**Hand-over note: night inventory robot for libraries**

I visited a firm that rents equipment to public and university libraries. It wants a self-driving robot, without arms, that goes along the shelves after closing and photographs the book spines. It needs a head that turns and nods, so that people can see where it is looking. They would take 100 a year.

**The work**
- Aisles are 900 mm wide, and it must turn round in them. Shelves run from the floor to 2.0 m, and the room lights are off.
- 8 hours a night at 80 W without its own light; 4 hours with it.
- At least 0.8 m/s on a clear run, over 1:12 ramps and 5 mm door sills.
- Dry rooms, carpet or hard floor.

**What it must fit**
- The firm's charging bays are 530 mm wide. Each has an infrared beacon and two sprung contacts, 153 and 171 mm above the floor, that give 5 A to a 25.6 V battery.
- It travels upright under van racking: 1,350 mm high at most, 65 kg at most. Strapped down, it gets knocks of 3 g.

**The people round it**
- Visitors lean on hired machines. It should stand a steady push of a fifth of its weight at the head.
- Children put fingers into any gap.
- It needs an emergency stop to ISO 13850, and must be able to back away from whatever it has touched.
- One person must be able to wheel it away with a flat battery. Otherwise it must stay put on a ramp.
- Library staff must reach the fuses with one hex key.

**Money and maker**
- Build cost should stay near €9,000, with €20,000 for all tooling.
- The maker is a small special-machine builder. It cannot pay for large steel moulds, and two fitters must finish two robots a week.

# The design

**1. What a night in the stacks asks of it**

I plan on 55 kg, or 540 N.
- A 1:12 ramp pulls with 540 / 12 = 45 N.
- A fifth of the weight is about 110 N, applied at lens height, 1.13 m up.
- Eight hours at 80 W take 640 Wh.
- At 3 g, an 8.3 kg battery pushes with 244 N.

**2. Turning in a 900 mm aisle and entering a 530 mm bay**

The base is round, 500 mm over the bumper, with two driven wheels on its centre line. It turns on the spot with 200 mm free on each side. A steered axle would have to shunt or reverse out. Four casters carry the ends, and their wheels swing just inside the bumper.

Fixed drive wheels lose at the ramp's foot. Midway between swivels 328 mm apart they would hang 82 / 12 = 6.8 mm clear. So each wheel slides 10 mm up and down on two 12 mm rods with ball bushings, under two springs of 2.7 N/mm.
- Level, the springs give 73 N. With about 47 N of wheel unit, each tyre carries 120 N.
- At the ramp's foot this falls to about 83 N. At a friction of 0.7 the pair still grips 116 N, against the 45 N needed.
- On a 5 mm sill the front casters, with about 168 N on them, need 168 × 0.75 = 126 N. The tyres grip 168 N.

**3. Driving, holding and being pushed home**

Only 39 mm lies between each wheel carrier and the battery, too little for a gearmotor. I buy 170 mm hub motors with encoder and brake.
- Rated: 2 × 5 N m / 0.085 m = 118 N. The sill takes 5.4 N m per wheel for a moment; the peak is 12.
- The spring-applied brakes hold 2 × 4 / 0.085 = 94 N, twice the ramp's pull.
- Braking at rated torque gives 118 / 55 = 2.1 m/s². The far casters should lift at about 2.4, an estimate to be tested.

A button on the back frees the brakes for wheeling. With a flat battery, a latching lever on each brake does it; its arm hangs below the skirt's edge. A loose tow bar, 1.3 m of 16 mm steel, comes with each robot. Its cross sleeve is pinned between the two legs of a bracket under the front of the base plate, so it swings up and down but still steers. The bracket stays behind the bumper strip and 25 mm above the floor, of which a ramp's foot takes 92 / 12 = 8 mm.

**4. Weight low, covers light**

An 8 mm steel base plate, about 8.5 kg, and the battery sit at the bottom. Aluminium posts and an aluminium head plate carry the top. The 25.6 V, 32 Ah pack holds 819 Wh, so a night takes 78 %. Nickel-plated brass bars at the rear meet the bay's contacts.

**5. Seeing 2 m from a 1.2 m robot**

A lifting mast would reach the top shelf squarely, but it adds height, cost and overturning moment. I put two cameras in the head instead: a zoom for labels near eye level, and one that sees 100° upright. With 25° of nod it looks 75° up or down. From mid-aisle the foot of the shelf lies about 73° down.

Four bought 11 W tubes behind a chest window light the shelf. An LED panel would draw less, but needs its own board and heat sink. The lamp faces ahead, so the robot turns towards a shelf that needs full light.

**6. A head meant to hold still and spare fingers**

Pan and nod each have the same drive: a NEMA 17 stepper, a single-start worm and a 50-tooth bronze wheel. A belt drive would need a brake. This worm's lead angle is 3.6°, below the 5.7° friction angle at a friction of 0.1, so it holds without current at rest. Vibration lowers the friction, so creep on the move and in the van is to be tested.
- At half current the motor gives about 0.22 N m. Times 50, at some 37 % efficiency, that is 4 N m at a stall; I rate it at 2.
- The head, estimated at 2.8 kg, needs at most 2.8 × 9.81 × 0.06 = 1.6 N m.
- The neck turns in two 35 × 47 × 7 bearings, 35 mm apart. A push of 110 N at the lenses loads the upper one with about 720 N, against a static rating of over 3 kN.

The chin ends in a ball that sits in the neck. The neck's top is a soft rubber cuff with a 2 mm wall and a 1 mm gap, so it should fold away under a trapped finger.

**7. Not hitting people**

A lidar scans through a slot near the floor. A depth camera behind a dark window looks up for table edges. Three sonars, three range sensors and eight downward sensors cover glass, the rear and stairs. Each half of the bumper blocks travel in its own direction only, so the robot can back off. The stop button's two contacts each hold one of two drive relays in series, and the brakes close with them.

**8. Shells aimed at €20,000 of tooling**

Injection moulds for a bell 478 mm across would take the whole sum. I vacuum-form ABS halves; both halves of the bell come off one tool. Small shapes with bosses and ducts are printed in nylon powder, which needs no tool. The shared worm drive saves a second set of jigs.

**9. Leads through a turning neck**

Power and data climb in separate looms. An 18-way slip ring under the hollow spindle keeps the leads from twisting at each sweep. In the head they cross the nod axis, where their length hardly changes.

**Making**
- Plates and brackets: laser-cut, some bent; small holes and threads drilled in jigs.
- Wheel carriers, worm boxes, cheeks, stem: milled aluminium, with bearing seats masked before anodising.
- Pan housing, spindle, pillars, lens cups: turned aluminium.
- Guide rods and worms: turned steel, hardened and ground.
- Bell, torso, hood, skirt: formed ABS, trimmed and painted. Lamp frame: formed opal polycarbonate.
- Hump, fan pod, chin, neck, mask, dock panel: printed PA12.
- Cuff: moulded chloroprene, one small two-part mould.
- Tow bar: steel, sawn, drilled and welded.
- Bought: hub motors, casters, battery, driver, computer, cameras, lidar, steppers, worm wheels, slip ring.

**Assembly and service**
1. Skirt, casters, wheel units and pillars on the base plate.
2. Straps, battery, keepers, lidar, downward sensors, tow bracket.
3. Deck with its boards, then waist plate, posts, computer tray and lamp.
4. Pan unit, built on the head plate and bolted to the posts.
5. Bell halves, torso halves, top cover, neck.
6. Nod unit, cameras, hood, face, windows.

Two M4 screws open the fuse door, which also reaches the plug of the battery's lead on the power board. A hatch leads to the computer's plugs.

**Check against the brief**
- Turning in 900 mm, 530 mm bay: met, 500 mm.
- Bay contacts: met; bars centred at 153 and 171 mm, with a beacon receiver beside the main switch.
- Height: met, about 1,230 mm with the head fully nodded, limit 1,350.
- Mass: 55 kg estimated, limit 65; to be weighed.
- Shelves to 2.0 m: in view. Legibility of the lowest and highest rows, seen at a slant near 70°, is to be tested, as is the light.
- 8 hours at 80 W: met on paper, 78 % of the pack. With the lamp about 133 W, so 4 hours take 532 Wh: met on paper.
- Speed: 674° a second on 85 mm radius gives 1.0 m/s against the 0.8 asked, met, but only forward and with the way clear.
- Ramp and 5 mm sill: met by calculation on a hard floor; carpet is to be tested.
- Push at the head: **missed**. With the centre of gravity an estimated 325 mm up and the springs letting it lean 4°, 540 N × (144 − 23) mm / 1.13 m = 58 N tips it forwards; sideways it takes less. Wider casters would not swing inside the bumper. It can fall on a visitor who leans on it, so before release it needs four feet that come down whenever it stands, at the corners of a square reaching 0.2 × 1,130 + 23 = 249 mm each way, which at 498 mm across still fits the bay. How they fold for driving (when the 58 N still holds) and by hand, and how they spare toes, has to be worked out; they add weight and cost. The model doesn't have them yet.
- 3 g in the van: to be tested. The model has no points for the straps yet; they have to be worked out first.
- Fingers: **missed** at the wheels. The skirt ends 54 mm above the floor, so a hand can reach them as they turn; they need a guard that fingers can't push aside and that leaves the brake levers within reach. The model doesn't have it yet. The cuff is to be tested.
- ISO 13850: not met yet. The red button needs a yellow ground, where the model has white paint, and the stop circuit's performance level has to be worked out. Backing off: met by the separate bumper inputs.
- Parking on a ramp: met. Wheeling away with a flat battery: met by calculation, with the tow bar, of which the model shows only the bracket. To push at the bell's shoulder, which lies below 380 mm, one has to stoop. Pushed higher than 25 + 144 / 0.75 = 217 mm, it tips at a 5 mm sill before the front casters climb, since the push loads them too, and can fall on someone. The bar pulls at 35 mm and upward, which unloads them. With the hand at 0.8 m it slopes at 36°. The rear casters then need the most: with 132 N on them and 21 N more from the bar's lift, (132 + 21) × 0.75 = 115 N, or 142 N along the bar, which one person has to try, on carpet too. Held below 0.9 m, the bar clears the skirt.
- Fuses with one key: met for those on the power board, **missed** for the pack's own 30 A fuse, which is part of the pack. It needs a holder within the door's reach, or the firm's word that staff may leave it alone, which I don't have yet.
- Two robots a week: to be tested.
- Cost: not costed, neither the €9,000 build nor the €20,000 of tooling; both need makers' prices before release. The formed shells, the shared bell tool, the printed small parts, the bought lamp and the common worm drive serve it.
- Weak spot: changing the battery means removing the top cover, the rear torso half and the rear bell half.


design.py (build123d, millimetres) builds the pieces and their assembly, and ends with product, the parts list, where each made piece names the folder of its shop programs. Its other words: bodies: what moves as one, the first standing still; joins: how the copies of a body hold; joints: a tree, each at 0 in the pose drawn; stops: copies that meet at the end of a range; couples: gears, screws, belts and cables; rolls: how it runs on the floor; springs: their two ends; cables: drawn only; order: each copy with the way it comes from, and how far; show: about six seconds of the product at work; along: threaded on before the wire is fixed; yearly: how many are made in a year; spec: the ratings, loads, sizes and flows of such a product; drives: what moves each axis. Part 1 of 5:

FILE: design.py
"""Library service robot: a sprung two-wheel base, a chest lamp and a twin-camera head that pans and nods."""
import functools
import math

from build123d import *


# Bell, skirt and bumper
SKIN = 3.6  # wall of the formed shells
SEAM = 0.3  # each half stands this far from the middle plane
GLUE = 0.2  # bond line
BELL_R, BELL_FOOT, BELL_KNEE, WAIST_Z = 239, 83, 182, 378
BELL_ROWS = [(237, 218), (228, 256), (211, 294), (192, 332), (169, WAIST_Z)]  # radius, height
SKIRT_ROWS, SKIRT_SKIN = [(234, 54), (238.3, 66), (238.6, 82)], 3
BUMPER_R, BUMPER_FOOT, BUMPER_H, BUMPER_LEAD, BUMPER_PORT = 250, 73, 35, (30, 102.5), 10  # the lead's angle from the strip's middle, its height, and the hole that its plug passes
SLOT_W, SLOT_FOOT, SLOT_H, SLOT_CORNER = 434, 124, 26, 8
SLOT_WALL_AT, SLOT_WALL_L, SLOT_WALL_ANGLE = (25, -158), 204.5, 19.7  # each back wall of the lidar slot: its inner end, length and sweep
LINER_T, LINER_NOTCH = 3, 46
VISOR_FOOT, VISOR_H, VISOR_W, VISOR_TOP_W, VISOR_T, VISOR_CORNER = 156, 21, 220, 184, 3, 3.2
LEDGE_W, LEDGE_T, LEDGE_TOP, LEDGE_WINDOW = 240, 4, 190, (120, 17.5, 3, 166)  # the frame behind the visor, and its window: width, height, corner and middle
SONAR_Z, SONAR_ANGLES, SONAR_W, SONAR_H, SONAR_RISE = 325, (-44, 0, 44), 54, 38, 5  # the transducers sit above the recess's middle
SONAR_FLOOR, SONAR_PITCH, SONAR_D, SONAR_SCREWS = 184, 22, 16, [(0, 10), (0, -10)]
EYE_Z, EYE_ANGLES, EYE_D, EYE_FRONT = 327, (-20, 20), 14, 192
DOCK_W, DOCK_H, DOCK_Z, DOCK_BACK, DOCK_SEAT, DOCK_LAP, DOCK_PROUD = 130, 70, 147, 226, 231, 3, 2
BAR_L, BAR_H, BAR_R, BAR_LEVELS, BAR_SCREW_X = 90, 10, 245, (171, 153), 25  # the dock's sprung contacts reach them over the bumper
LUG_T, LUG_REACH, LUG_BARREL, LUG_WINDOW, LUG_WASHER_T = 0.8, 9, (3, 4.6, 10), (20, 10, 2), 1  # the angled ring terminal on each bar, and the panel's window round it
SWITCH_AT, BEACON_AT, REAR_EYE_AT, REAR_EYE_Y = (42, 131), (0, 131), (-42, 131), 235  # on the dock panel, seen from behind
DOOR_Z, DOOR_ANGLES, DOOR_STRIP = 290, (-20.5, 20.5), (52, 50, 9)  # the fuse door has the hatch's outline; its screws' angles
TAB, BELL_TABS, TORSO_TABS = (24, 30), (165, 300), (600, 635, 730, 765)  # tabs behind the side seams, and their heights

# Torso
TOP_Z = 909
TORSO_ROWS = [(WAIST_Z, 167, 167, 2.0), (415, 160, 157, 2.15), (470, 156, 147, 2.45), (525, 155, 139, 2.85), (585, 155, 135, 3.1), (TOP_Z, 155, 135, 3.1)]  # height, half width, half depth, fullness
TORSO_DRAFT = 1.5
LAMP_Z, LAMP_W, LAMP_H, LAMP_CORNER, LAMP_DRAFT = 682, 243, 303, 14, 1.5
LAND_Y, LAND_H, LAND_DRAFT, LAND_CORNER, LAND_EDGE = -88, 312, 3, 4, 7  # the flat land across the chest on which the lamp frame stands
LAMP_FRONT, LAMP_BACK, LAMP_WALL, LAMP_EDGE = -160, LAND_Y + SKIN + GLUE, 3, 8
LAMP_FLANGE, LAMP_PLAY = 7, 0.6  # the flange is bonded behind the land
WINDOW_W, WINDOW_H, WINDOW_CORNER = 157, 236, 8
GRILLE_T, GRILLE_CELL, GRILLE_PITCH, GRILLE_GRIDS = 0.5, 7.5, (8.5, 14.7), [(20, 17), (19, 16)]  # two grids of hexagons, one between the other
HUMP_W, HUMP_EDGE, HUMP_ROUND, HUMP_PEAK, HUMP_L, HUMP_LEAN, HUMP_FOOT = 266, 24, 26, (156, 730), 144, 17, (100, 716)  # peak and foot: middles of the profile's arcs
BLISTER, BLISTER_EDGE, BLISTER_WALL, BLISTER_ZS = (34, 92, 16), 13, 2, (828, 459)
ANTENNA_PORT = 14  # under each blister; the lead's RP-SMA plug passes it
POD_W, POD_H, POD_Z, POD_FRONT, POD_BACK, POD_WALL, POD_EDGE = 186, 114, 453, 88, 172, 3, 36
POD_PORT, HUMP_PORT, HUMP_PORT_Z = (146, 72), (170, 120), 790  # the openings under them
LOUVRE_W, LOUVRE_PITCH, EXHAUST_AT, HUMP_RIB_AT, HUMP_RIB, BUTTON_PAD, STOP_PAD_D = 4, 8, (0, -50), -31, 10, 2, 56
HUMP_LAP, HUMP_LAP_T, HUMP_LAP_END = 8, 2, 62  # the tongue ends square, this far up from the face's middle
HUMP_TRIM_Z, HUMP_TRIM_R = 880, 350  # an arc trims the upper rim to a land where it would run out to a feather edge
STOP_AT, SPEAKER_AT, RELEASE_AT, FAN_X, FAN_HOLES, FAN_BOSS = (50, 0), (-50, 0), (-50, 38), 38, [(25, 25), (-25, -25)], 9
HATCH_Z, HATCH_W, HATCH_H, HATCH_CORNER, HATCH_GAP = 640, 170, 90, 12, 0.6
HATCH_SCREWS, STRIP_BACK = (24, 36), 120
COVER_T, COVER_HOLE, COVER_SCREWS = 3, 120, (104, 96)  # the cover slides up the neck to free the torso's halves
COVER_GRIP_AT, COVER_GRIP_D = (0, 96), 18  # finger hole behind the neck

# Neck and head; the head's sizes count from the tilt axis
TILT_Z, PAN_POSE, TILT_RANGE = 1075, -10.8, 25
NECK_FOOT, NECK_TOP, NECK_R, NECK_FLARE, NECK_WALL, NECK_EDGE = 908, 1052, 50, 9, 3, 1.5
NECK_ROWS = [(NECK_R, 966), (52.5, 991), (58.5, 1012), (64.5, 1033), (68.5, NECK_TOP)]  # radius, height
NECK_WEB, NECK_SCREWS = 4, (14, 32)
CUFF_FOOT, CUFF_LAP, CUFF_SPIGOT, CUFF_WALL = 1006, 10, 54.6, 2  # the neck's top is a rubber cuff: its hard part ends on a spigot, 30 or more from the chin at any tilt
BALL_R, BALL_FOOT, BALL_MOUTH, BALL_GAP = 68, -48, 45, 1
MOAT, MOAT_RUN = [(73, 10), (80, -11)], 24  # room round the ball for the neck's cuff, drawn out fore and aft
LENS_X, LENS_Z, HEAD_WALL = 69, 57, 3
HEAD_ROWS = [(-98, 65, 19), (-66, 66, 9), (-25, 66, 2.5), (30, 65.5, 1.5), (82, 63, 1.5)]  # y, barrel radius, depth of the waist
HEAD_ROUND = 36
CHIN_W, CHIN_BACK, CHIN_TOP, CHIN_GAP = 164, 97, 30, 0.6
VENT_L, VENT_W = 64, 4
SPLICE_Y, SPLICE = -58, (44, 20)
FACE_T, FACE_LIP, MASK_GAP = 2.8, 7, 0.2
BEZEL_D, BEZEL_BORE, BEZEL_H, BEZEL_THREAD, BEZEL_SPIGOT = 122, 108, 6, 114, 5
BEZEL_PIN, BEZEL_PIN_Z = (2.5, 3), 2.4  # two holes in the rim for a pin spanner
CUP_D, CUP_H, CUP_FLOOR, CUP_BORE, CUP_LENS, CUP_LEDGE = 118, 17, 3, 104, 62, 8.4
GLASS_D, GLASS_T, GLASS_PLAY, SEAL_D, SEAL_T = 112, 2, 0.3, 106, 2
GLASS_SEAT = CUP_H - BEZEL_SPIGOT - GLASS_T

BASE_Z, BASE_T, BASE_R = 79, 8, 233
FLOOR_Z = BASE_Z + BASE_T
WHEEL_R, WHEEL_W, WHEEL_X, AXLE_D, AXLE_FLAT = 85, 45, 165, 16, 6
BRAKE_D, BRAKE_L = 84, 16  # the brake on the hub motor's outer side
LEVER_L, LEVER_W, LEVER_T, LEVER_GRIP, LEVER_PIVOT, LEVER_THROW, LEVER_PIN, LEVER_PIN_R = 47, 12, 3, (8, 15), 12, 30, 4, 30  # its hand release, which a finger reaches under the skirt
WELL, WELL_NOTCH, WELL_BAY = (56, 184), (66, 30), (209, 48)  # a wheel's opening; end and half width of the carrier's, which also clears the motor's leads at full droop, and of the brake's
BASE_CHAMFER = 0.5  # on the underside's open edges, which a hand meets on its way to a brake lever
TOW_T, TOW_X, TOW_H, TOW_Y, TOW_SCREW_AT = 4, 32, 54, 168, (14, 20)  # the tow bracket's sheet, half width, depth, and its screws about their middle
TOW_PIN, TOW_PIN_D, TOW_RELIEF = (228, 44), 8.5, 9  # the tow bar's pin, forward of the axis and below the base plate; the hole round a lidar screw's head
CASTER_AT, CASTER_R, CASTER_W, CASTER_TRAIL = (118, 164), 25, 20, 20  # the wheels swing under the skirt and just inside the bumper
CASTER_STEM, CASTER_COLLAR, CASTER_HEAD, CASTER_WASHER_T = (10, 25), (17, 12), (38, 5), 2  # M10 stem, hexagon, and each half of the swivel
ROD_X, ROD_Y, ROD_D, ROD_PLAY, ROD_STOP_D, TRAVEL = 120, 46, 12, 0.01, 16, 10  # g6; the travel spans a break of slope of 7 degrees between the casters
CARRIER_T, CARRIER_L, CARRIER_BOSS, CARRIER_UNDER, CARRIER_H, CARRIER_LIP = 32, 122, 52, 17, 60, 13
CAP_T, CAP_SCREWS, CAP_THREAD, BUFFER_T, BUFFER_D = 8, (7.5, 18), 14, 5, 18
BUSH_D, BUSH_L, BUSH_SEAT = 21, 57, 21.04  # LM12LUU ball bushing; it slides into its seat, since a press fit would pinch the balls
SPRING_D, SPRING_WIRE, SPRING_COILS, SPRING_FREE = 27, 2.5, 10, 81  # 2.7 N/mm and 37 N each, 9 at full droop: stiff enough that the righting moment grows as the robot leans
PILLAR_D, PILLAR_H = 16, 142.5
LOW_PILLARS = [(x * side, y) for x, y in ((55, -126), (80, 174), (168, 112)) for side in (1, -1)]  # the battery slides out between the rear pair
HIGH_PILLARS = (85, 100)
DECK_Z, DECK_T, DECK_R, WAIST_R = FLOOR_Z + PILLAR_H, 4, 220, 156
DECK_TOP = DECK_Z + DECK_T
WAIST_PLATE_Z = DECK_TOP + PILLAR_H
SPRING_Z = WHEEL_R + CARRIER_UNDER + CARRIER_H
RIB_T, RIM_BORE, RIM_SCREW_R, RIM_ANGLES, SKIRT_ANGLES = 10, 215, 224, (210, 270, 330), (240, 300)
WAIST_BORE, WAIST_SCREW_R = 141, 149
BATTERY, BATTERY_Y, STRAP_Y, STRAP_W, STRAP_T, STRAP_SCREW_X = (130, 240, 130), 10, (-50, 70), 26, 2, 80
KEEPER_T, KEEPER_W, KEEPER_H, KEEPER_FOOT, KEEPER_HOLE, PAD_T, PAD_FITTED, PAD_Z = 3, 60, 42, 28, (18, 20), 6, 4, 25
LIDAR_Y, LIDAR_SCREWS = -186, [(20, 20), (-20, -20)]
CLIFF_R, CLIFF_ANGLES, CLIFF_SCREW_X = 222, (-52, -21, 21, 52), 18.5  # ahead and behind alike: on any course a sensor meets an edge before a wheel does
CLIFF_PORT, CLIFF_PORT_D = (84, 97), 16
DEPTH, DEPTH_Y, DEPTH_Z, DEPTH_TILT = (56, 16, 14), -217, 163, 15  # close behind the visor and tilted up, the camera sees from 20 degrees down to 50 up
DEPTH_SCREW_X, HANGER_W, HANGER_T, HANGER_FOOT, HANGER_SCREWS = 9, 32, 2, 30, (9, -179)
GROMMET_HOLE, WASHER_T, WIDE_WASHER_T, NYLON_T = 40, 0.8, 1, 0.5
DECK_PORTS = {"rear": (0, 165), "front": (0, -132), "left": (97, 0), "right": (-97, 0)}
WAIST_PORTS = {"power": (-52, 62), "data": (52, 62)}
DRIVER_AT, DRIVER_SCREWS = (0, -56), (69, 30)
CONVERTER_AT, CONVERTER_SCREWS = (-166, 0), [(0, 43), (0, -43)]

POST, POST_AT, POST_CORE = 20, (100, 62), 4.2
HEAD_PLATE_Z, HEAD_PLATE_T, HEAD_PLATE_INSET, TOP_RIB_INSET = 887, 8, 6, 28
HEAD_PLATE_TOP = HEAD_PLATE_Z + HEAD_PLATE_T
POST_Z = WAIST_PLATE_Z + DECK_T
TOP_RIB_SCREWS, RIB_POCKET = [(138, -22), (0, -118), (-138, -22)], (10, 5)
TRAY_W, TRAY_FOOT, TRAY_TOP, TRAY_T, TRAY_LEVELS, TRAY_PORT = 220, 440, 846, 3, (460, 826), (0, 560)
TRAY_BACK = -POST_AT[1] - POST / 2
SHELF_Z, SHELF_W, SHELF_H, SHELF_SCREWS = 585, 56, 44, (20, 35)
COMPUTER_Z, COMPUTER_SCREWS, HUB_Z, HUB_SCREWS = 675, (50, 50), 490, [(35, 0), (-35, 0)]
BALLAST_X, BALLAST_Z, BALLAST_SCREW = 24, 675, 72
SPACER_L, SPACER_AT = 45, (79, 75)
REFLECTOR_T, REFLECTOR_W, REFLECTOR_H, REFLECTOR_DEPTH, PANE_W, PANE_T, PANE_SCREWS = 1.5, 180, 272, 31, 216, 2, (100.5, 110)
REFLECTOR_BACK = TRAY_BACK - TRAY_T - SPACER_L
TUBE_XS, TUBE_FOOT, TUBE_L, TUBE_OFF, HOLDER_H, CLIP_Z = (-58.5, -19.5, 19.5, 58.5), 576, 214, 13, 22, 770  # 2G7

# Worm drive, shared by pan and tilt: the wheel turns about x, the worm about y above it
MODULE, TEETH, WORM_D, WORM_L, WHEEL_FACE, BACKLASH = 1, 50, 16, 20, 12, 0.06
HELIX = math.asin(MODULE / WORM_D)
LEAD = round(math.pi * MODULE / math.cos(HELIX), 3)
CENTRES, WHEEL_D, HOB_R = 33.1, 53, 11
HUB_BORE, HUB_SCREW_R, HUB_ANGLES = 17, 13, (45, 135, 225, 315)
BOX_W, BOX_L, BOX_H, BOX_WING, BOX_WINDOW, BOX_SCREWS, BOX_END_X = 44, 56, 30, 12, (16, 42, 8.5), (20, 6.5), 17
WORM_BEARING, WORM_SEAT, WORM_GRUB, END_T = (12, 24, 6), 12.006, 18.5, 4  # 6901 on a k5 seat
SHIM_T, DOWEL, DOWEL_IN, BOX_DOWELS = 0.5, (4, 14), 6, [(10, 0), (-10, 0)]  # shims are cut in steps of 0.05, and one is picked to take up the worm's end play
MOTOR_W, MOTOR_L, MOTOR_HOLES, MOTOR_PILOT, MOTOR_SHAFT = 42.3, 50, (15.5, 15.5), 22, (5, 20)  # NEMA 17

# Pan unit
PAN_BEARING, PAN_SEAT, PAN_LOW, PAN_HIGH = (35, 47, 7), 35.01, 900, 935  # 6807 on a k6 seat, and the heights of the two
PAN_SLIP, NUT_THREAD = 34.98, 34  # g6 below the upper seat; both rings pass the M34 x 1.5 thread without touching it
HOUSING_D, HOUSING_SPIGOT, HOUSING_FLANGE, HOUSING_FLANGE_T, HOUSING_SCREW_R, HOUSING_CAP_R, HOUSING_LIP = 62, 58, 96, 8, 40, 27.5, 43.5
HOUSING_TOP, RETAINER_T, RETAINER_NIP = PAN_HIGH + PAN_BEARING[2], 2, 0.1
MOUNT_T, MOUNT_SCREWS = 4, [(20, 66), (-20, 66), (-42, 30)]
PAN_WHEEL_Z = HEAD_PLATE_Z - MOUNT_T - BOX_W / 2
SPINDLE_BORE, SPINDLE_NECK, SPINDLE_SHOULDER, SPINDLE_FLANGE, SPINDLE_PILOT, SPINDLE_TOP, SPINDLE_FLANGE_T = 13.5, 32, 39, 86, 20, 958, 8
NUT_D, NUT_H, NUT_PITCH, NUT_PIN_R = 46, 12, 1.5, 20.2
HOME_AT, HOME_MAGNET_AT, HOME_THREAD, HOME_GAP = [(-39.5, 0)], [(-38, 0)], (8, 1), 1.5
HOME_L = 70  # the switch ends in an M8 socket to IEC 61076-2-104, which stands out under the head plate for the plug's nut
RING_Z, RING_T, RING_WEB_Y, RING_SCREW_R, RING_HANG = 832, 2, -44, 17.5, (14, -57)
RING_STUB, HOSE, HOSE_Z = (10.5, 12), (10, 14, 30), 3  # a hose from the rotor's stub into the spindle turns the slip ring, and takes up their offset

# Tilt unit, from the tilt axis
TILT_BEARING = (17, 30, 7)  # 6903
STEM_R, STEM_SLOT, STEM_CROTCH, STEM_FOOT, STEM_FOOT_T, STEM_SCREWS = 17, 12.1, -75, 80, 10, (35.5, 10.5)
STEM_PORT_Z, STEM_PORT_D, SADDLE_PORT, SADDLE_PORT_D = -60, 16, (-57, 27), 20  # the head's leads leave by the right prong and enter by the saddle
STEM_LEAD_Z = STEM_PORT_Z + 3.5  # they lie high in the port, so that their bend clears its lower edge
STEM_BASE = SPINDLE_TOP - TILT_Z
CHEEK_T, CHEEK_L, CHEEK_LOW, CHEEK_TOP, CHEEK_BOSS, CHEEK_LIP = 9, 168, 24, 55, 25, 26
DOWEL_SLOT = (5.5, DOWEL[0] + 0.02)  # length and width of the second dowel's seat, which lies along the line of the two and takes up their spacing
CHEEK_X = BOX_W / 2 + CHEEK_T / 2
CHEEK_END_Z, CHEEK_TOP_Y, CHEEK_CHIN_Y, SENSOR_HOLES, SENSOR_OFF = 47, 35, 66, [(0, 21), (0, -21)], 10
AXLE_NOSE = (10, 38)  # diameter, and where it ends
AXLE_GRIP, AXLE_SEAT, CHEEK_SEAT = HUB_BORE + 0.04, TILT_BEARING[0] + 0.008, TILT_BEARING[1] - 0.01  # press fit, k5 and M7
AXLE_SLIP, COLLAR_D, COLLAR_L = HUB_BORE - 0.02, 20, 4.8  # f6 in the wheel, the right prong and the right bearing, which finds its place clear of the collar
SADDLE_T, SADDLE_WEB, SADDLE_END, SADDLE_Y = 2, 38, 96, (-60, 44)
CAMERA, CAMERA_FRONT, CAMERA_SCREWS = (50, 92, 56), -80, [(-12, -46), (12, -46), (0, 0)]

# Boards: size, screw pattern and sockets, each from the board's middle
PCB_T, STANDOFF_D, SWITCH_PEG = 1.6, 4.2, (4.1, -4.2)  # the peg keys the main switch's Mega-Fit socket
POWER_BOARD, POWER_HOLES, POWER_AT = (150, 116), [(x, y) for x in (-70, 0, 70) for y in (-53, 53)], (0, 76)
POWER_SOCKETS = {"battery": (-18, 42), "switch": (-58, 42), "drive": (-18, -36), "converter": (-67, -24), "dock": (26, 48), "release": (41, 48), "stop": (55, 48), "left brake": (66, 37), "right brake": (66, 29),
                 "lamp": (66, 12), "control": (67, -26), "computer": (34, -16), "head": (36, -29), "network": (32, -42), "lidar": (42, -42), "enable": (14, -51)}
CONTROL_BOARD, CONTROL_HOLES, CONTROL_AT = (70, 140), [(x, y) for x in (-30, 30) for y in (-65, 0, 65)], (166, 0)
CONTROL_ROWS = {-25: ("fan 1", "fan 2", "range 3", "cliff 8", "cliff 7", "cliff 6", "cliff 5", "cliff 4", "cliff 3", "cliff 2", "cliff 1", "range 1"),
                25: ("light 1", "light 2", "beacon", "rear bumper", "front bumper", "drive", "computer", "sonar 3", "sonar 2", "sonar 1", "range 2")}
CONTROL_SOCKETS = {"power": (0, 64), **{name: (x, 9 * row) for x, names in CONTROL_ROWS.items() for name, row in zip(names, (*range(6, 0, -1), *range(-1, -7, -1)))}}
STEPPER_BOARD, STEPPER_HOLES, PAN_BOARD_AT, TILT_BOARD_Y = (60, 88), (17, 39), (0, 790), -8
STEPPER_SOCKETS = {"in": (0, -37), "out": (0, 37), "motor": (-24, 18), "sensor": (24, 22), "camera 1": (24, -20), "camera 2": (-24, -20)}
SENSOR_BOARD, SENSOR_SOCKET = (14, 51), (0, 11)

# Bought units: size, and sockets from the middle of the face that carries them
COMPUTER, COMPUTER_SOCKETS = (150, 130, 56), {"power": (60, -48), "network": (18, -48), "depth": (-46, -48), "control": (-62, -48), "sound": (-20, 48), "antenna 1": (-62, 48), "antenna 2": (-46, 48)}
HUB, HUB_SOCKETS = (100, 64, 26), {"lidar": (-30, -12), "power": (42, -12), "computer": (18, 12), "camera 1": (-6, 12), "camera 2": (6, 12)}
DRIVER, DRIVER_SOCKETS = (126, 76, 32), {"power": (-21, 30), "left": (47, 12), "right": (-47, 12), "bus": (26, -6), "enable": (5, 12)}
CONVERTER, CONVERTER_SOCKET = (70, 74, 32), (22, 28)
LIDAR_W, LIDAR_SOCKETS = 50, {"power": (9, 14), "network": (0, 14)}
CLIFF, CLIFF_SOCKET_Z, ANTENNA = (29.5, 13, 13), 7, (7, 45, 1.5)
BATTERY_SOCKET, DEPTH_SOCKET, CAMERA_SOCKETS = (8.5, 96), (22, 0), {"network": (0, 20), "power": (0, 40)}

PITCH = {3: 0.5, 4: 0.7, 5: 0.8, 6: 1, 10: 1.5}
CLEAR = {3: 3.4, 4: 4.5, 5: 5.5, 6: 6.6, 10: 11}
LOW = (Align.CENTER, Align.CENTER, Align.MIN)
HIGH = (Align.CENTER, Align.CENTER, Align.MAX)
CUT = Mode.SUBTRACT


def four(x, y):
    return [(x, y), (-x, y), (-x, -y), (x, -y)]


def polar(r, angles):
    return [(r * math.cos(math.radians(a)), r * math.sin(math.radians(a))) for a in angles]


def level(z, up=1):
    """A plane at height z that faces up or down; x is the piece's."""
    return Plane((0, 0, z), (1, 0, 0), (0, 0, up))


def wall_y(y):
    """A plane at y that faces forward, with the piece's x and z as its own x and y."""
    return Plane.XZ.offset(-y)


def rear_face(y):
    """A plane at y that faces backward; its x is the robot's -x."""
    return Plane((0, y, 0), (-1, 0, 0), (0, 1, 0))


def facing(angle, r, z):
    """A plane r from the robot's axis that faces outward, angle from straight ahead."""
    out = Vector(math.sin(math.radians(angle)), -math.cos(math.radians(angle)), 0)
    return Plane(out * r + Vector(0, 0, z), (-out.Y, out.X, 0), out)


def bore(plane, points, d, depth):
    with Locations(plane), Locations(*points):
        Cylinder(d / 2, depth, align=HIGH, mode=CUT)


def tapped(plane, points, size, depth):
    """Blind threads, drilled three pitches deeper."""
    bore(plane, points, size, depth)
    bore(plane, points, round(size - PITCH[size], 1), depth + 3 * PITCH[size])


def sunk(plane, points, size, depth):
    """Clearance holes with countersinks for ISO 10642 heads."""
    bore(plane, points, CLEAR[size], depth)
    with Locations(plane), Locations(*points):
        Cone(0, 1.14 * size, 1.14 * size, align=HIGH, mode=CUT)


def outline(points, plane=Plane.XZ):
    """A sketch through (u, v) corners; a third figure rounds that corner."""
    with BuildSketch() as flat:
        Polygon(*[p[:2] for p in points], align=None)
        for u, v, *radius in points:
            if radius:
                fillet(flat.vertices().sort_by_distance((u, v, 0))[0], radius[0])
    return plane * flat.sketch


def bevelled(points):
    """Corners (r, z); a third figure chamfers that corner."""
    out = []
    for before, (r, z, *size), after in zip([points[-1], *points], points, [*points[1:], points[0]]):
        for other in (before, after) if size else ():
            part = size[0] / math.dist(other[:2], (r, z))
            out.append((r + (other[0] - r) * part, z + (other[1] - z) * part))
        if not size:
            out.append((r, z))
    return out


def ring_profile(bore_d, outer_d, height, edge=0.3):
    return bevelled([(bore_d / 2, 0, edge), (outer_d / 2, 0, edge), (outer_d / 2, height, edge), (bore_d / 2, height, edge)])


def folded(line, t):
    """The section of a sheet of thickness t round a centre line with bends of inner radius t."""
    ways = [(Vector(*b) - Vector(*a)).normalized() for a, b in zip(line, line[1:])]
    left = [Vector(-w.Y, w.X) * (t / 2) for w in ways]
    sides = []
    for side in (1, -1):
        corners = [tuple(Vector(*line[0]) + left[0] * side)[:2]]
        for k in range(1, len(ways)):
            inner = ways[k - 1].cross(ways[k]).Z * side > 0
            corners.append((*tuple(Vector(*line[k]) + (left[k - 1] + left[k]) * side / (1 + ways[k - 1].dot(ways[k])))[:2], t if inner else 2 * t))
        sides += [*corners, tuple(Vector(*line[-1]) + left[-1] * side)[:2]][::side]
    return outline(sides)


def shifted(points, x, y):
    return [(u + x, v + y) for u, v in points]


def round_about(points):
    """The points, and the same turned half round."""
    return [*points, *[(-x, -y) for x, y in points]]


def eased(rows, at):
    """The row at a place between the given ones, on curves that never overshoot them."""
    rates = [[(v - u) / (b[0] - a[0]) for u, v in zip(a, b)] for a, b in zip(rows, rows[1:])]
    slopes = [rates[0], *([2 * p * q / (p + q) if p * q > 0 else 0 for p, q in zip(a, b)] for a, b in zip(rates, rates[1:])), rates[-1]]
    k = min(max(sum(r[0] <= at for r in rows) - 1, 0), len(rows) - 2)
    h = rows[k + 1][0] - rows[k][0]
    t = min(max((at - rows[k][0]) / h, 0), 1)
    past = at - rows[k][0] - t * h
    return [(1 + 2 * t) * (1 - t) ** 2 * a + t * (1 - t) ** 2 * h * p + t * t * (3 - 2 * t) * b + t * t * (t - 1) * h * q + past * (p if past < 0 else q)
            for a, b, p, q in zip(rows[k], rows[k + 1], slopes[k], slopes[k + 1])]


def steps(a, b, count):
    return [a + (b - a) * k / (count - 1) for k in range(count)]


# Outer bodies
def bell_line(inset):
    """The bell's shoulder as (radius, height) points, inset from its outside."""
    rows = [(BELL_KNEE - 1, BELL_R), (BELL_KNEE, BELL_R), *((z, r) for r, z in BELL_ROWS)]
    slope = lambda z: (eased(rows, z + 0.1)[1] - eased(rows, z - 0.1)[1]) / 0.2
    return [(eased(rows, z)[1] - inset * math.hypot(1, slope(z)), z) for z in steps(BELL_KNEE, WAIST_Z, 9)]


@functools.cache
def bell_body(inset, foot=BELL_FOOT):
    line = bell_line(inset)
    with BuildPart() as body:
        with BuildSketch(Plane.XZ):
            with BuildLine():
                Polyline(line[-1], (0, WAIST_Z), (0, foot), (BELL_R - inset, foot), line[0])
                Spline(*line, tangents=[(0, 1), (line[-1][0] - line[-2][0], line[-1][1] - line[-2][1])])
            make_face()
        revolve(axis=Axis.Z)
    return body.part


def bell_seat(angle, z, inset=0):
    """A plane that touches the bell at height z and faces outward, angle from straight ahead."""
    at, out = min(bell_body(inset).find_intersection_points(Axis((0, 0, z), (0, -1, 0))), key=lambda hit: hit[0].Y)
    return Plane(Rot(0, 0, angle) * Plane(at, (1, 0, 0), out).location)


def torso_line(z, inset):
    """Points round the front half of the torso at height z, inset from its outside."""
    def ring(z, t):
        _, a, b, n = eased(TORSO_ROWS, z)
        r = (abs(math.cos(t) / a) ** n + abs(math.sin(t) / b) ** n) ** (-1 / n)
        x, y = r * math.cos(t), r * math.sin(t)
        return Vector(x * (1 - math.tan(math.radians(TORSO_DRAFT)) * y / a), -y, z)
    points = []
    for t in steps(0, math.pi, 21):
        along = (ring(z, min(t + 0.002, math.pi)) - ring(z, max(t - 0.002, 0))).normalized()
        out = Vector(-along.Y, along.X, 0)
        lean = (ring(z + 0.5, t) - ring(z - 0.5, t)).dot(out)
        p = ring(z, t) - out * inset * math.hypot(1, lean)
        points.append(Vector(p.X, p.Y * (0 < t < 3.14) - SEAM, z))
    return points


@functools.cache
def torso_body(inset, foot=WAIST_Z + 0.5, top=TOP_Z, past=0):
    """The front half of the torso as a solid; past carries it over the middle plane."""
    wires = []
    for z in steps(foot, top, max(round((top - foot) / 14), 3)):
        line, over = torso_line(z, inset), Vector(0, past, 0)
        back = [line[-1], *([line[-1] + over, line[0] + over] if past else []), line[0]]
        wires.append(Wire([Edge.make_spline(line, parameters=list(range(len(line)))), *(Edge.make_line(a, b) for a, b in zip(back, back[1:]))]))
    return Solid.make_loft(wires)


def torso_wall(outer, inner, foot, top):
    """The front half of the torso between two insets."""
    wires = []
    for z in steps(foot, top, max(round((top - foot) / 14), 3)):
        a, b = torso_line(z, outer), torso_line(z, inner)[::-1]
        knots = list(range(len(a)))
        wires.append(Wire([Edge.make_spline(a, parameters=knots), Edge.make_line(a[-1], b[0]), Edge.make_spline(b, parameters=knots), Edge.make_line(b[-1], a[0])]))
    return Solid.make_loft(wires)


def torso_depth(x, z, inset=0):
    """How far from the middle plane the torso's skin lies at x and z."""
    return -Edge.make_spline(torso_line(z, inset), parameters=list(range(21))).intersect(Plane.YZ.offset(x)).vertices()[0].Y


def torso_arcs(inset, whole=False):
    """The torso's top outline as a chain of arcs in the plane z = 0: its front half, or all of it."""
    points = [(p.X, p.Y) for p in torso_line(TOP_Z, inset)]
    if whole:
        points = [(points[0][0], 0), *points[1:-1]]
        points = [*round_about(points), points[0]]
    return [Edge.make_three_point_arc(*points[k:k + 3]) for k in range(0, len(points) - 2, 2)]


def head_wire(y, r, waist, apart=LENS_X):
    """Two barrels of radius r, joined by hollows of that depth."""
    w = r - waist
    hollow = (apart ** 2 + w ** 2 - r ** 2) / (2 * waist)
    x, z = apart * hollow / (r + hollow), (w + hollow) * r / (r + hollow)
    loop = [(x, z), (apart + r, 0), (x, -z), (0, -w), (-x, -z), (-apart - r, 0), (-x, z), (0, w), (x, z)]
    return Wire([Edge.make_three_point_arc(*[(u, y, LENS_Z + v) for u, v in loop[k:k + 3]]) for k in (0, 2, 4, 6)])


@functools.cache
def head_body(inset):
    """The head as a solid, inset from its outside; an inset one runs on past the face."""
    front, (back, r, waist) = HEAD_ROWS[0][0], HEAD_ROWS[-1]
    rows = [(y, eased(HEAD_ROWS, y)[1] - inset, eased(HEAD_ROWS, y)[2]) for y in [front - 12] * (inset > 0) + steps(front, back, 17)]
    rows += [(back + (HEAD_ROUND - inset) * sin, (r - inset) * cos, waist * cos, LENS_X + (r - HEAD_ROUND) * (1 - cos)) for cos, sin in polar(1, steps(12, 86, 7))]
    return Solid.make_loft([head_wire(*row) for row in rows])


def pod_body(inset):
    with BuildPart() as body:
        with BuildSketch(wall_y(POD_BACK - inset)), Locations((0, POD_Z)):
            SlotOverall(POD_W - 2 * inset, POD_H - 2 * inset)
        extrude(amount=POD_BACK - POD_FRONT - 2 * inset)
        fillet(body.faces().filter_by(Axis.Y).edges(), POD_EDGE - inset)
    return body.part


HUMP_OUT, HUMP_UP = (Vector(0, *way) for way in polar(1, (HUMP_LEAN, HUMP_LEAN + 90)))
HUMP_FACE = Plane(Vector(0, *HUMP_PEAK) + HUMP_UP * (HUMP_L / 2) + HUMP_OUT * HUMP_ROUND, (-1, 0, 0), HUMP_OUT)


def hump_profile(inset):
    top, buried = Vector(0, *HUMP_PEAK) + HUMP_UP * HUMP_L, 60
    with BuildSketch(Plane.YZ) as side:
        Polygon((buried, HUMP_FOOT[1]), HUMP_FOOT, HUMP_PEAK, (top.Y, top.Z), (buried, top.Z), align=None)
        offset(amount=HUMP_ROUND - inset)
    return side.sketch


def hump_body(inset):
    """A wedge on the torso's back that leans in toward the top."""
    with BuildPart() as body:
        extrude(hump_profile(inset), amount=HUMP_W / 2 - inset, both=True)
        fillet(body.faces().filter_by(Axis.X).edges(), HUMP_EDGE - inset)
    return body.part


def blister_seat(z):
    """A plane on the torso's left side, just behind the seam."""
    before, at, after = (Vector(p.X, -p.Y, z) for p in torso_line(z, 0)[:3])
    along = (after - before).normalized()
    return Plane(at, along, (along.Y, -along.X, 0))


def blister_body(z, inset):
    width, length, height = BLISTER
    with BuildPart() as body:
        with BuildSketch(blister_seat(z).offset(height - inset)):
            SlotOverall(length - 2 * inset, width - 2 * inset, rotation=90)
        extrude(amount=-2 * height)
        fillet(body.faces().sort_by(Axis.X)[-1].edges(), BLISTER_EDGE - inset)
    return body.part


# Bell
def bell_half(side):
    with BuildPart() as half:
        add(bell_body(0))
        add(bell_body(SKIN, BELL_FOOT - 1), mode=CUT)
        split(bisect_by=wall_y(side * SEAM), keep=Keep.TOP if side < 0 else Keep.BOTTOM)
        bore(facing(BUMPER_LEAD[0] + 90 + side * 90, BELL_R + 1, BUMPER_LEAD[1]), [(0, 0)], BUMPER_PORT, 10)
    return half.part


def slot_opening():
    with BuildSketch() as flat, Locations((0, SLOT_FOOT + SLOT_H / 2)):
        RectangleRounded(SLOT_W, SLOT_H, SLOT_CORNER)
    return flat.sketch


def visor_opening(gap=0):
    """The depth camera's window as seen from the front, less a gap all round."""
    low, high, slope = VISOR_FOOT + gap, VISOR_FOOT + VISOR_H - gap, (VISOR_W - VISOR_TOP_W) / 2 / VISOR_H
    right = [(VISOR_W / 2 - slope * (z - VISOR_FOOT) - gap * math.hypot(1, slope), z, VISOR_CORNER - gap) for z in (low, high)]
    return outline([*right, *[(-x, *rest) for x, *rest in right[::-1]]], Plane.XY)


def sonar_opening():
    with BuildSketch() as flat:
        SlotOverall(SONAR_W, SONAR_H)
    return flat.sketch


def panel(width, height, corner, z):
    with BuildSketch() as flat, Locations((0, z)):
        RectangleRounded(width, height, corner)
    return flat.sketch


def make_bell_front():
    with BuildPart() as shell:
        add(bell_half(-1))
        for opening in (slot_opening(), visor_opening()):
            extrude(wall_y(-60) * opening, amount=BELL_R, dir=(0, -1, 0), mode=CUT)
        for angle in SONAR_ANGLES:
            extrude(facing(angle, SONAR_FLOOR - 10, SONAR_Z) * sonar_opening(), amount=60, mode=CUT)
        for angle in EYE_ANGLES:
            bore(facing(angle, BELL_R, EYE_Z), [(0, 0)], EYE_D, 70)
    return shell.part


def service_openings():
    return [panel(DOCK_W, DOCK_H, 8, DOCK_Z), panel(HATCH_W, HATCH_H, HATCH_CORNER, DOOR_Z)]


def make_bell_rear():
    with BuildPart() as shell:
        add(bell_half(1))
        for opening in service_openings():
            extrude(rear_face(60) * opening, amount=BELL_R, mode=CUT)
    return shell.part


def skirt_inside():
    (r0, z0), (r1, z1), (r2, z2) = SKIRT_ROWS
    lean = SKIRT_SKIN * math.hypot(1, (r1 - r0) / (z1 - z0))
    return [(r0 - lean, z0), (r1 - SKIRT_SKIN, z1 + 0.5), (r2 - SKIRT_SKIN, z2)]


def make_skirt():
    low, knee, high = skirt_inside()
    with BuildPart() as skirt:
        revolve(outline([SKIRT_ROWS[0], (*SKIRT_ROWS[1], 20), SKIRT_ROWS[2], high, (*knee, 20 - SKIRT_SKIN), low]), Axis.Z)
    return skirt.part


SLOT_WALL_WAY = polar(1, [SLOT_WALL_ANGLE])[0]


def make_slot_shelf():
    """Floor and roof of the lidar slot, notched for the lidar's drum."""
    (x, y), (u, v) = SLOT_WALL_AT, SLOT_WALL_WAY
    back = [(x + u * run - v * LINER_T, y + v * run + u * LINER_T) for run in (SLOT_WALL_L + 20, -20)]
    with BuildPart() as shelf:
        with BuildSketch():
            Circle(BELL_R - SKIN - GLUE)
            Polygon(*back, *[(-p, q) for p, q in back[::-1]], (-BELL_R, -BELL_R), (BELL_R, -BELL_R), align=None, mode=Mode.INTERSECT)
            with Locations((0, LIDAR_Y + 30)):
                SlotCenterToCenter(60, LINER_NOTCH, rotation=90, mode=CUT)
        extrude(amount=LINER_T)
    return shelf.part


def make_slot_wall():
    with BuildPart() as wall:
        Box(SLOT_WALL_L, SLOT_H, LINER_T, align=(Align.MIN, Align.CENTER, Align.MIN))
    return wall.part


def make_visor():
    """Black to the eye and clear to the depth camera's infrared. Its outside fills the bell's opening but for the bond line; its edges are square to the sheet."""
    with BuildPart() as plug:
        extrude(wall_y(-60) * visor_opening(GLUE), amount=BELL_R, dir=(0, -1, 0))
        Cylinder(BELL_R, WAIST_Z, align=LOW, mode=Mode.INTERSECT)
    with BuildPart() as visor:
        thicken(plug.faces().sort_by(Axis.Y)[0], amount=-VISOR_T)
    return visor.part


def make_visor_ledge():
    """Bonded behind the opening, on the roof of the lidar slot; the visor is bonded on its raised seat"""
    foot, front = SLOT_FOOT + SLOT_H + LINER_T + GLUE, wall_y(-60)
    with BuildPart() as ledge:
        extrude(front * panel(LEDGE_W, LEDGE_TOP - foot, 2, (LEDGE_TOP + foot) / 2), amount=BELL_R, dir=(0, -1, 0))
        add(bell_body(SKIN + GLUE), mode=Mode.INTERSECT)
        extrude(front * visor_opening(2 * GLUE), amount=BELL_R, dir=(0, -1, 0))
        Cylinder(BELL_R - VISOR_T - GLUE, WAIST_Z, align=LOW, mode=Mode.INTERSECT)
        Cylinder(BELL_R - SKIN - GLUE - LEDGE_T, WAIST_Z, align=LOW, mode=CUT)
        extrude(front * panel(*LEDGE_WINDOW), amount=BELL_R, dir=(0, -1, 0), mode=CUT)
    return ledge.part


def make_sonar_cup():
    """Its floor is z = 0; its rim follows the bell's shoulder."""
    seat = facing(0, SONAR_FLOOR, SONAR_Z)
    shoulder, bosses = seat.to_local_coords(bell_body(0)), shifted(SONAR_SCREWS, 0, SONAR_RISE)
    with BuildPart() as cup:
        with BuildSketch(level(-3)):
            SlotOverall(SONAR_W - 2 * GLUE, SONAR_H - 2 * GLUE)
        extrude(amount=40)
        with BuildSketch():
            SlotOverall(SONAR_W - 4, SONAR_H - 4)
        extrude(amount=40, mode=CUT)
        add(shoulder, mode=Mode.INTERSECT)
        bore(level(0), [(SONAR_PITCH / 2, SONAR_RISE), (-SONAR_PITCH / 2, SONAR_RISE)], SONAR_D + 0.4, 3)
        with Locations(level(-3)), Locations(*bosses):
            Cylinder(3.5, 9, align=HIGH)
        bore(level(-2.5), bosses, 2.3, 9.5)
    return cup.part


def make_dock_panel():
    """Carries the charging bars, the main switch, the dock's beacon receiver and a range sensor; its flange takes the dock's push"""
    outside = rear_face(DOCK_BACK + 20)
    with BuildPart() as block:
        extrude(outside * panel(DOCK_W + 2 * DOCK_LAP, DOCK_H + 2 * DOCK_LAP, 8 + DOCK_LAP, DOCK_Z), amount=-20)
        Cylinder(BELL_R + GLUE, WAIST_Z, align=LOW, mode=CUT)
        extrude(outside * panel(DOCK_W - 2 * GLUE, DOCK_H - 2 * GLUE, 8 - GLUE, DOCK_Z), amount=-20)
        Cylinder(BELL_R + DOCK_PROUD, WAIST_Z, align=LOW, mode=Mode.INTERSECT)
        with BuildSketch(rear_face(DOCK_SEAT)):
            with Locations(*[(0, z) for z in BAR_LEVELS]):
                Rectangle(BAR_L + 0.6, BAR_H + 0.6)
            with Locations(SWITCH_AT):
                Circle(14)
        extrude(amount=20, mode=CUT)
        bore(outside, [(x, z) for x in (BAR_SCREW_X, -BAR_SCREW_X) for z in BAR_LEVELS], CLEAR[4], 20)
        for z in BAR_LEVELS:
            extrude(wall_y(DOCK_BACK) * Pos(LUG_REACH / 2 - 1, 0) * panel(*LUG_WINDOW, z), amount=DOCK_BACK - DOCK_SEAT, mode=CUT)
        bore(outside, [SWITCH_AT], 20.4, 20)
        bore(outside, [BEACON_AT, REAR_EYE_AT], EYE_D + GLUE, 20)
    return block.part


def make_fuse_door():
    with BuildPart() as door:
        extrude(rear_face(60) * hatch_outline(DOOR_Z), amount=BELL_R)
        add(bell_body(0), mode=Mode.INTERSECT)
        add(bell_body(SKIN), mode=CUT)
        for angle in DOOR_ANGLES:
            bore(bell_seat(180 + angle, DOOR_Z).offset(1), [(0, 0)], 5, SKIN + 2)
    return door.part


def make_door_strip():
    """Bonded behind each side edge of the fuse door; z = 0 is the bell's outside"""
    width, height, t = DOOR_STRIP
    inside = bell_seat(0, DOOR_Z).to_local_coords(bell_body(SKIN + GLUE))
    with BuildPart() as strip:
        extrude(level(-SKIN - t) * panel(width, height, 4, 0), amount=SKIN + t)
        add(inside, mode=Mode.INTERSECT)
        bore(level(0), [(0, 0)], 5, SKIN + t)
    return strip.part


def make_seam_tab():
    """Bonded behind a side seam, to each half in turn, so that neither can be pushed in past the other"""
    with BuildPart() as tab:
        extrude(panel(*TAB, 3, 0), amount=LINER_T)
    return tab.part


BAR_THREADS = [(x, BAR_H / 2) for x in (BAR_SCREW_X, 0, -BAR_SCREW_X)]


def make_charging_bar():
    """Its back is y = 0. The outer threads hold it; the middle one clamps the lead's lug straight on the brass"""
    with BuildPart() as bar:
        with BuildSketch() as plan:
            Rectangle(BAR_L, 30, align=(Align.CENTER, Align.MIN))
            with Locations((0, -DOCK_SEAT)):
                Circle(BAR_R, mode=Mode.INTERSECT)
            fillet([v for v in plan.vertices() if v.Y > 1], 5)
        extrude(amount=BAR_H)
        tapped(wall_y(0), BAR_THREADS, 4, 8)
    return bar.part


CLIFF_HOLES = [tuple(facing(angle, CLIFF_R, 0).from_local_coords((x, 0, 0)))[:2] for angle in CLIFF_ANGLES for x in (CLIFF_SCREW_X, -CLIFF_SCREW_X)]


def make_rim_rib():
    """Stiffens the bell's rim and the skirt; under the skirt's hang the cliff sensors"""
    with BuildPart() as rib:
        with BuildSketch():
            Circle(BELL_R - SKIN - GLUE)
            Circle(RIM_BORE, mode=CUT)
            with Locations((0, -2)):
                Rectangle(2 * BELL_R, BELL_R, align=(Align.CENTER, Align.MAX), mode=Mode.INTERSECT)
        extrude(amount=RIB_T)
        bore(level(RIB_T), polar(RIM_SCREW_R, RIM_ANGLES + SKIRT_ANGLES), 5, RIB_T)
        bore(level(RIB_T), CLIFF_HOLES, 4, RIB_T)
    return rib.part


def make_shoulder_rib():
    """Bonded in the bell's top, screwed up against the waist plate"""
    top = WAIST_PLATE_Z
    with BuildPart() as rib:
        with Locations((0, -2, top)):
            Box(2 * BELL_R, BELL_R, RIB_T, align=(Align.CENTER, Align.MAX, Align.MAX))
        add(bell_body(SKIN + GLUE), mode=Mode.INTERSECT)
        bore(level(top), [(0, 0)], 2 * WAIST_BORE, RIB_T)
        bore(level(top), polar(WAIST_SCREW_R, RIM_ANGLES), 5, RIB_T)
    return rib.part


# Torso
def lamp_opening():
    return panel(LAMP_W + 2 * LAMP_PLAY, LAMP_H + 2 * LAMP_PLAY, LAMP_CORNER + LAMP_PLAY, LAMP_Z)


def rear_openings():
    return [panel(HATCH_W, HATCH_H, HATCH_CORNER, HATCH_Z), panel(*HUMP_PORT, 10, HUMP_PORT_Z), panel(*POD_PORT, 10, POD_Z)]


def antenna_holes():
    """Planes under the blisters, turned half round as the rear half is drawn."""
    return [Plane(Rot(0, 0, 180) * blister_seat(z).offset(1).location) for z in BLISTER_ZS]


def chest_body(inset, **ends):
    """The front half of the torso as a solid, with the land cut across it."""
    deep = TORSO_ROWS[0][2] + LAND_Y
    upper = [(LAND_Y, LAND_H / 2, LAND_CORNER), (LAND_Y - deep, LAND_H / 2 + deep * math.tan(math.radians(LAND_DRAFT)))]
    with BuildPart() as body:
        add(torso_body(inset, **ends))
        with BuildSketch(Plane.YZ):
            add(Pos(0, LAMP_Z) * outline([*upper, *[(y, -z, *r) for y, z, *r in upper[::-1]]], Plane.XY))
            if inset:
                offset(amount=inset)
        extrude(amount=BELL_R, both=True, mode=CUT)
        skin = body.faces().filter_by(GeomType.BSPLINE).sort_by(SortBy.AREA)
        fillet([edge for face in skin for rim in face.inner_wires() for edge in rim.edges()], LAND_EDGE - inset)
    return body.part


def make_torso_front():
    with BuildPart() as shell:
        add(chest_body(0))
        add(chest_body(SKIN, foot=WAIST_Z - 1, top=TOP_Z + 1, past=2), mode=CUT)
        extrude(wall_y(-60) * lamp_opening(), amount=120, mode=CUT)
    return shell.part


def make_torso_rear():
    """Drawn facing forward; it is fitted turned half round."""
    with BuildPart() as shell:
        add(torso_wall(0, SKIN, WAIST_Z + 0.5, TOP_Z))
        for opening in rear_openings():
            extrude(wall_y(-60) * opening, amount=120, mode=CUT)
        for seat in antenna_holes():
            bore(seat, [(0, 0)], ANTENNA_PORT, SKIN + 3)
    return shell.part


def hatch_outline(z):
    return panel(HATCH_W - 2 * HATCH_GAP, HATCH_H - 2 * HATCH_GAP, HATCH_CORNER - HATCH_GAP, z)


def make_hatch():
    """Service opening that leads to the computer's plugs"""
    with BuildPart() as hatch:
        extrude(wall_y(-60) * hatch_outline(HATCH_Z), amount=120)
        add(torso_wall(0, SKIN, HATCH_Z - HATCH_H / 2 - 5, HATCH_Z + HATCH_H / 2 + 5), mode=Mode.INTERSECT)
        bore(wall_y(-150), shifted(four(*HATCH_SCREWS), 0, HATCH_Z), 5, 30)
    return hatch.part


def make_hatch_strip():
    """Bonded behind the hatch's upper and lower edge"""
    x, z = HATCH_SCREWS
    edge = HATCH_Z + HATCH_H / 2
    with BuildPart() as strip:
        extrude(wall_y(-STRIP_BACK) * panel(120, 32, 4, edge - 1), amount=20)
        add(torso_body(SKIN + GLUE, edge - 30, edge + 30), mode=Mode.INTERSECT)
        bore(wall_y(-150), [(x, HATCH_Z + z), (-x, HATCH_Z + z)], 5, 40)
    return strip.part


def make_foot_rib():
    """Bonded in the torso's foot; its holes drop over the heads of the waist screws"""
    low = POST_Z + 0.5
    with BuildPart() as rib:
        add(torso_body(SKIN + GLUE))
        with Locations((0, 0, low)):
            Box(2 * BELL_R, 2 * BELL_R, RIB_T, align=LOW, mode=Mode.INTERSECT)
        bore(level(low + RIB_T), [(0, 0)], 2 * WAIST_BORE, RIB_T)
        bore(level(low + RIB_T), polar(WAIST_SCREW_R, RIM_ANGLES), 7.6, RIB_T)
    return rib.part


def make_top_rib():
    """Bonded in the torso's top, screwed down on the head plate"""
    outer, inner = torso_arcs(SKIN + GLUE), torso_arcs(TOP_RIB_INSET)
    ends = [Edge.make_line(outer[k] @ end, inner[k] @ end) for k, end in ((0, 0), (-1, 1))]
    with BuildPart() as rib:
        extrude(Face(Wire([*outer, *inner, *ends])), amount=RIB_T, dir=(0, 0, 1))
        bore(level(RIB_T), TOP_RIB_SCREWS + four(*COVER_SCREWS)[2:], CLEAR[4], RIB_T)
        bore(level(RIB_T), TOP_RIB_SCREWS, *RIB_POCKET)
    return rib.part

def make_top_cover():
    with BuildPart() as cover:
        extrude(Face(Wire(torso_arcs(SKIN + 0.6, whole=True))), amount=COVER_T, dir=(0, 0, 1))
        bore(level(COVER_T), [(0, 0)], COVER_HOLE, COVER_T)
        bore(level(COVER_T), four(*COVER_SCREWS), 4, COVER_T)
        bore(level(COVER_T), [COVER_GRIP_AT], COVER_GRIP_D, COVER_T)
    return cover.part


def bond_line(low, high):
    """The torso's rear half between two heights, grown by the glue."""
    return torso_body(-GLUE, low, high).rotate(Axis.Z, 180)


def louvres(plane, middle, count, length):
    with BuildSketch(plane) as slots, Locations(middle), GridLocations(LOUVRE_PITCH, 0, count, 1):
        SlotOverall(length, LOUVRE_W, rotation=90)
    return slots.sketch


def hump_lap():
    """A tongue on the right half that lies behind the left, notched for its rib"""
    with BuildPart() as lap:
        for inset, reach in ((POD_WALL / 2, -HUMP_LAP), (POD_WALL + GLUE, HUMP_LAP)):
            extrude(hump_profile(inset), amount=reach, dir=(1, 0, 0))
        extrude(hump_profile(POD_WALL + GLUE + HUMP_LAP_T), amount=HUMP_LAP, both=True, mode=CUT)
        with Locations(HUMP_FACE), Locations((-HUMP_LAP / 2, HUMP_RIB_AT)):
            Box(HUMP_LAP, POD_WALL + 1, HUMP_RIB, align=HIGH, mode=CUT)
        with Locations(HUMP_FACE), Locations((0, HUMP_LAP_END)):
            Box(HUMP_W, HUMP_L, HUMP_L, align=(Align.CENTER, Align.MIN, Align.MAX), mode=CUT)
    return lap.part


def hump_half(side):
    """The hump carries the stop button, the brake release and the speaker, and lets the warm air out. Its halves are lapped, bonded and painted as one"""
    inside = HUMP_FACE.offset(-POD_WALL)
    with BuildPart() as hump:
        add(hump_body(0))
        add(hump_body(POD_WALL), mode=CUT)
        with Locations(inside), Locations((0, HUMP_RIB_AT)):
            Box(HUMP_W - 2 * HUMP_EDGE, POD_WALL, HUMP_RIB, align=HIGH)  # stiffens the face against a blow on the button
        with Locations(HUMP_FACE), Locations(STOP_AT):
            Cylinder(STOP_PAD_D / 2, BUTTON_PAD, align=LOW)
        split(bisect_by=Plane.YZ, keep=Keep.TOP if side > 0 else Keep.BOTTOM)
        if side < 0:
            add(hump_lap())
        add(bond_line(HUMP_FOOT[1] - 40, TOP_Z), mode=CUT)
        bore(wall_y(0), [(0, HUMP_TRIM_Z + HUMP_TRIM_R)], 2 * HUMP_TRIM_R, BELL_R)
        bore(HUMP_FACE.offset(BUTTON_PAD), [STOP_AT], 22.5, BUTTON_PAD + POD_WALL)
        bore(HUMP_FACE, [RELEASE_AT], 16.4, POD_WALL)
        extrude(louvres(HUMP_FACE, SPEAKER_AT, 5, 26), amount=-POD_WALL, mode=CUT)
        extrude(louvres(HUMP_FACE, EXHAUST_AT, 24, 26), amount=-2 * POD_WALL, mode=CUT)
    return hump.part


def make_left_hump():
    return hump_half(1)


def make_right_hump():
    return hump_half(-1)


FAN_SEAT, FAN_AT = POD_BACK - POD_WALL - FAN_BOSS, [(FAN_X, POD_Z), (-FAN_X, POD_Z)]


def make_fan_pod():
    """Each fan sits on a duct, so that it draws only outside air"""
    seat, bosses = wall_y(FAN_SEAT), [p for at in FAN_AT for p in shifted(FAN_HOLES, *at)]
    with BuildSketch(seat) as ducts:
        with Locations((0, POD_Z)):
            Rectangle(POD_W, 62)
        with Locations(*FAN_AT):
            Rectangle(57, 57, mode=CUT)
        with Locations(*bosses):
            Circle(5)
    with BuildPart() as pod:
        add(pod_body(0))
        add(pod_body(POD_WALL), mode=CUT)
        extrude(ducts.sketch, amount=-FAN_BOSS - 1)
        add(pod_body(0), mode=Mode.INTERSECT)
        add(bond_line(POD_Z - 70, POD_Z + 70), mode=CUT)
        bore(seat, bosses, 2.3, FAN_BOSS - 1.5)
        for at in FAN_AT:
            extrude(louvres(wall_y(POD_BACK), at, 7, 36), amount=FAN_BOSS, mode=CUT)
    return pod.part


def blister(z):
    """Covers a wireless antenna, clear of the metal frame."""
    with BuildPart() as cover:
        add(blister_body(z, 0))
        add(blister_body(z, BLISTER_WALL), mode=CUT)
        add(bond_line(z - 60, z + 60), mode=CUT)
    return cover.part


def make_upper_blister():
    return blister(BLISTER_ZS[0])


def make_lower_blister():
    return blister(BLISTER_ZS[1])


def lamp_body(inset, past=0):
    """The lamp frame as a solid, inset from its outside; past carries it further back."""
    grow = past * math.tan(math.radians(LAMP_DRAFT)) - inset
    with BuildPart() as body:
        extrude(wall_y(LAMP_BACK + past) * panel(LAMP_W + 2 * grow, LAMP_H + 2 * grow, LAMP_CORNER + grow, LAMP_Z), amount=LAMP_BACK - LAMP_FRONT + past - inset, taper=LAMP_DRAFT)
        fillet(body.faces().sort_by(Axis.Y)[0].edges(), LAMP_EDGE - inset)
    return body.part


def lamp_window():
    return panel(WINDOW_W, WINDOW_H, WINDOW_CORNER, LAMP_Z)


def make_lamp_frame():
    """Opal, so that the edge lights shine through it."""
    with BuildPart() as frame:
        add(lamp_body(0))
        extrude(wall_y(LAMP_BACK) * panel(LAMP_W + 2 * LAMP_FLANGE, LAMP_H + 2 * LAMP_FLANGE, 0.5, LAMP_Z), amount=-LAMP_WALL)
        add(lamp_body(LAMP_WALL, LAMP_WALL + 1), mode=CUT)
        extrude(wall_y(LAMP_BACK) * lamp_window(), amount=100, mode=CUT)
    return frame.part


# Neck and head
def neck_line(low, high, inset=0):
    """The neck's flare between two heights as (radius, height) points, inset from its outside."""
    rows = [(z, r) for r, z in [(NECK_R, NECK_ROWS[0][1] - 1), *NECK_ROWS]]
    return [(eased(rows, z)[1] - inset, z) for z in steps(low, high, 4)]


def make_neck():
    line, top = neck_line(NECK_ROWS[0][1], CUFF_FOOT), CUFF_FOOT + CUFF_LAP
    inner, mouth, foot, lip = NECK_R - NECK_WALL, CUFF_SPIGOT - NECK_WALL, NECK_R + NECK_FLARE, NECK_FOOT + 2.2
    with BuildPart() as neck:
        with BuildSketch(Plane.XZ):
            with BuildLine():
                Spline(*line, tangents=[(0, 1), (line[-1][0] - line[-2][0], line[-1][1] - line[-2][1])])
                Polyline(line[-1], (CUFF_SPIGOT, CUFF_FOOT), (CUFF_SPIGOT, top - 1), (CUFF_SPIGOT - 1, top), (mouth, top), (mouth, CUFF_FOOT - NECK_WALL))
                TangentArc((inner, line[0][1]), (mouth, CUFF_FOOT - NECK_WALL), tangent=(0, 1))
                Polyline((inner, line[0][1]), (inner, NECK_FOOT), (foot, NECK_FOOT), (foot, lip))
                RadiusArc((foot, lip), (NECK_R, lip + NECK_FLARE), NECK_FLARE)
                Line((NECK_R, lip + NECK_FLARE), line[0])
            make_face()
        revolve(axis=Axis.Z)
        with BuildSketch(level(SPINDLE_TOP)):  # web on the spindle's flange
            Circle(inner + 1)
            RectangleRounded(STEM_FOOT + 2, 2 * STEM_R + 2, 1, mode=CUT)
            with Locations(*four(*NECK_SCREWS)):
                Circle(CLEAR[3] / 2, mode=CUT)
        extrude(amount=NECK_WEB)
    return neck.part


def cuff_body():
    """The neck's top as a solid."""
    line = neck_line(CUFF_FOOT + GLUE, NECK_TOP)
    with BuildPart() as body:
        with BuildSketch(Plane.XZ):
            with BuildLine():
                Spline(*line)
                Polyline(line[-1], (0, NECK_TOP), (0, line[0][1]), line[0])
            make_face()
        revolve(axis=Axis.Z)
        fillet(body.edges().filter_by(GeomType.CIRCLE).sort_by(SortBy.RADIUS)[-1], NECK_EDGE)
    return body.part


def make_neck_cuff():
    """Soft rubber, 45 Shore A: it closes the gap round the ball, and folds away under a finger that the chin presses on it."""
    seat, top = CUFF_SPIGOT + GLUE, CUFF_FOOT + CUFF_LAP
    mouth, line = math.sqrt((BALL_R + BALL_GAP) ** 2 - (TILT_Z - NECK_TOP) ** 2), neck_line(top + 4, NECK_TOP - 9, CUFF_WALL)
    with BuildPart() as cuff:
        add(cuff_body())
        with BuildSketch(Plane.XZ):
            with BuildLine():
                Spline(*line)
                Polyline(line[-1], (mouth, NECK_TOP), (0, NECK_TOP), (0, CUFF_FOOT), (seat, CUFF_FOOT), (seat, top), line[0])
            make_face()
        revolve(axis=Axis.Z, mode=CUT)
    return cuff.part


HOOD_SCREWS = [(CHEEK_X, CHEEK_END_Z), (-CHEEK_X, CHEEK_END_Z)]


def hood_half(side):
    """The halves are bonded on a block and two splices, filled and painted as one."""
    with BuildPart() as half:
        add(head_body(0))
        add(head_body(HEAD_WALL), mode=CUT)
        split(bisect_by=level(LENS_Z + side * GLUE / 2), keep=Keep.TOP if side > 0 else Keep.BOTTOM)
    return half.part


def chin_plan(gap):
    with BuildSketch() as flat, Locations((0, CHIN_BACK + gap)):
        RectangleRounded(CHIN_W + 2 * gap, CHIN_BACK - HEAD_ROWS[0][0] + 16, 7 + gap, align=(Align.CENTER, Align.MAX))
    return flat.sketch


def vent():
    return panel(VENT_L, 4 * VENT_W, 3, LENS_Z + VENT_W)


def make_upper_hood():
    return hood_half(1)
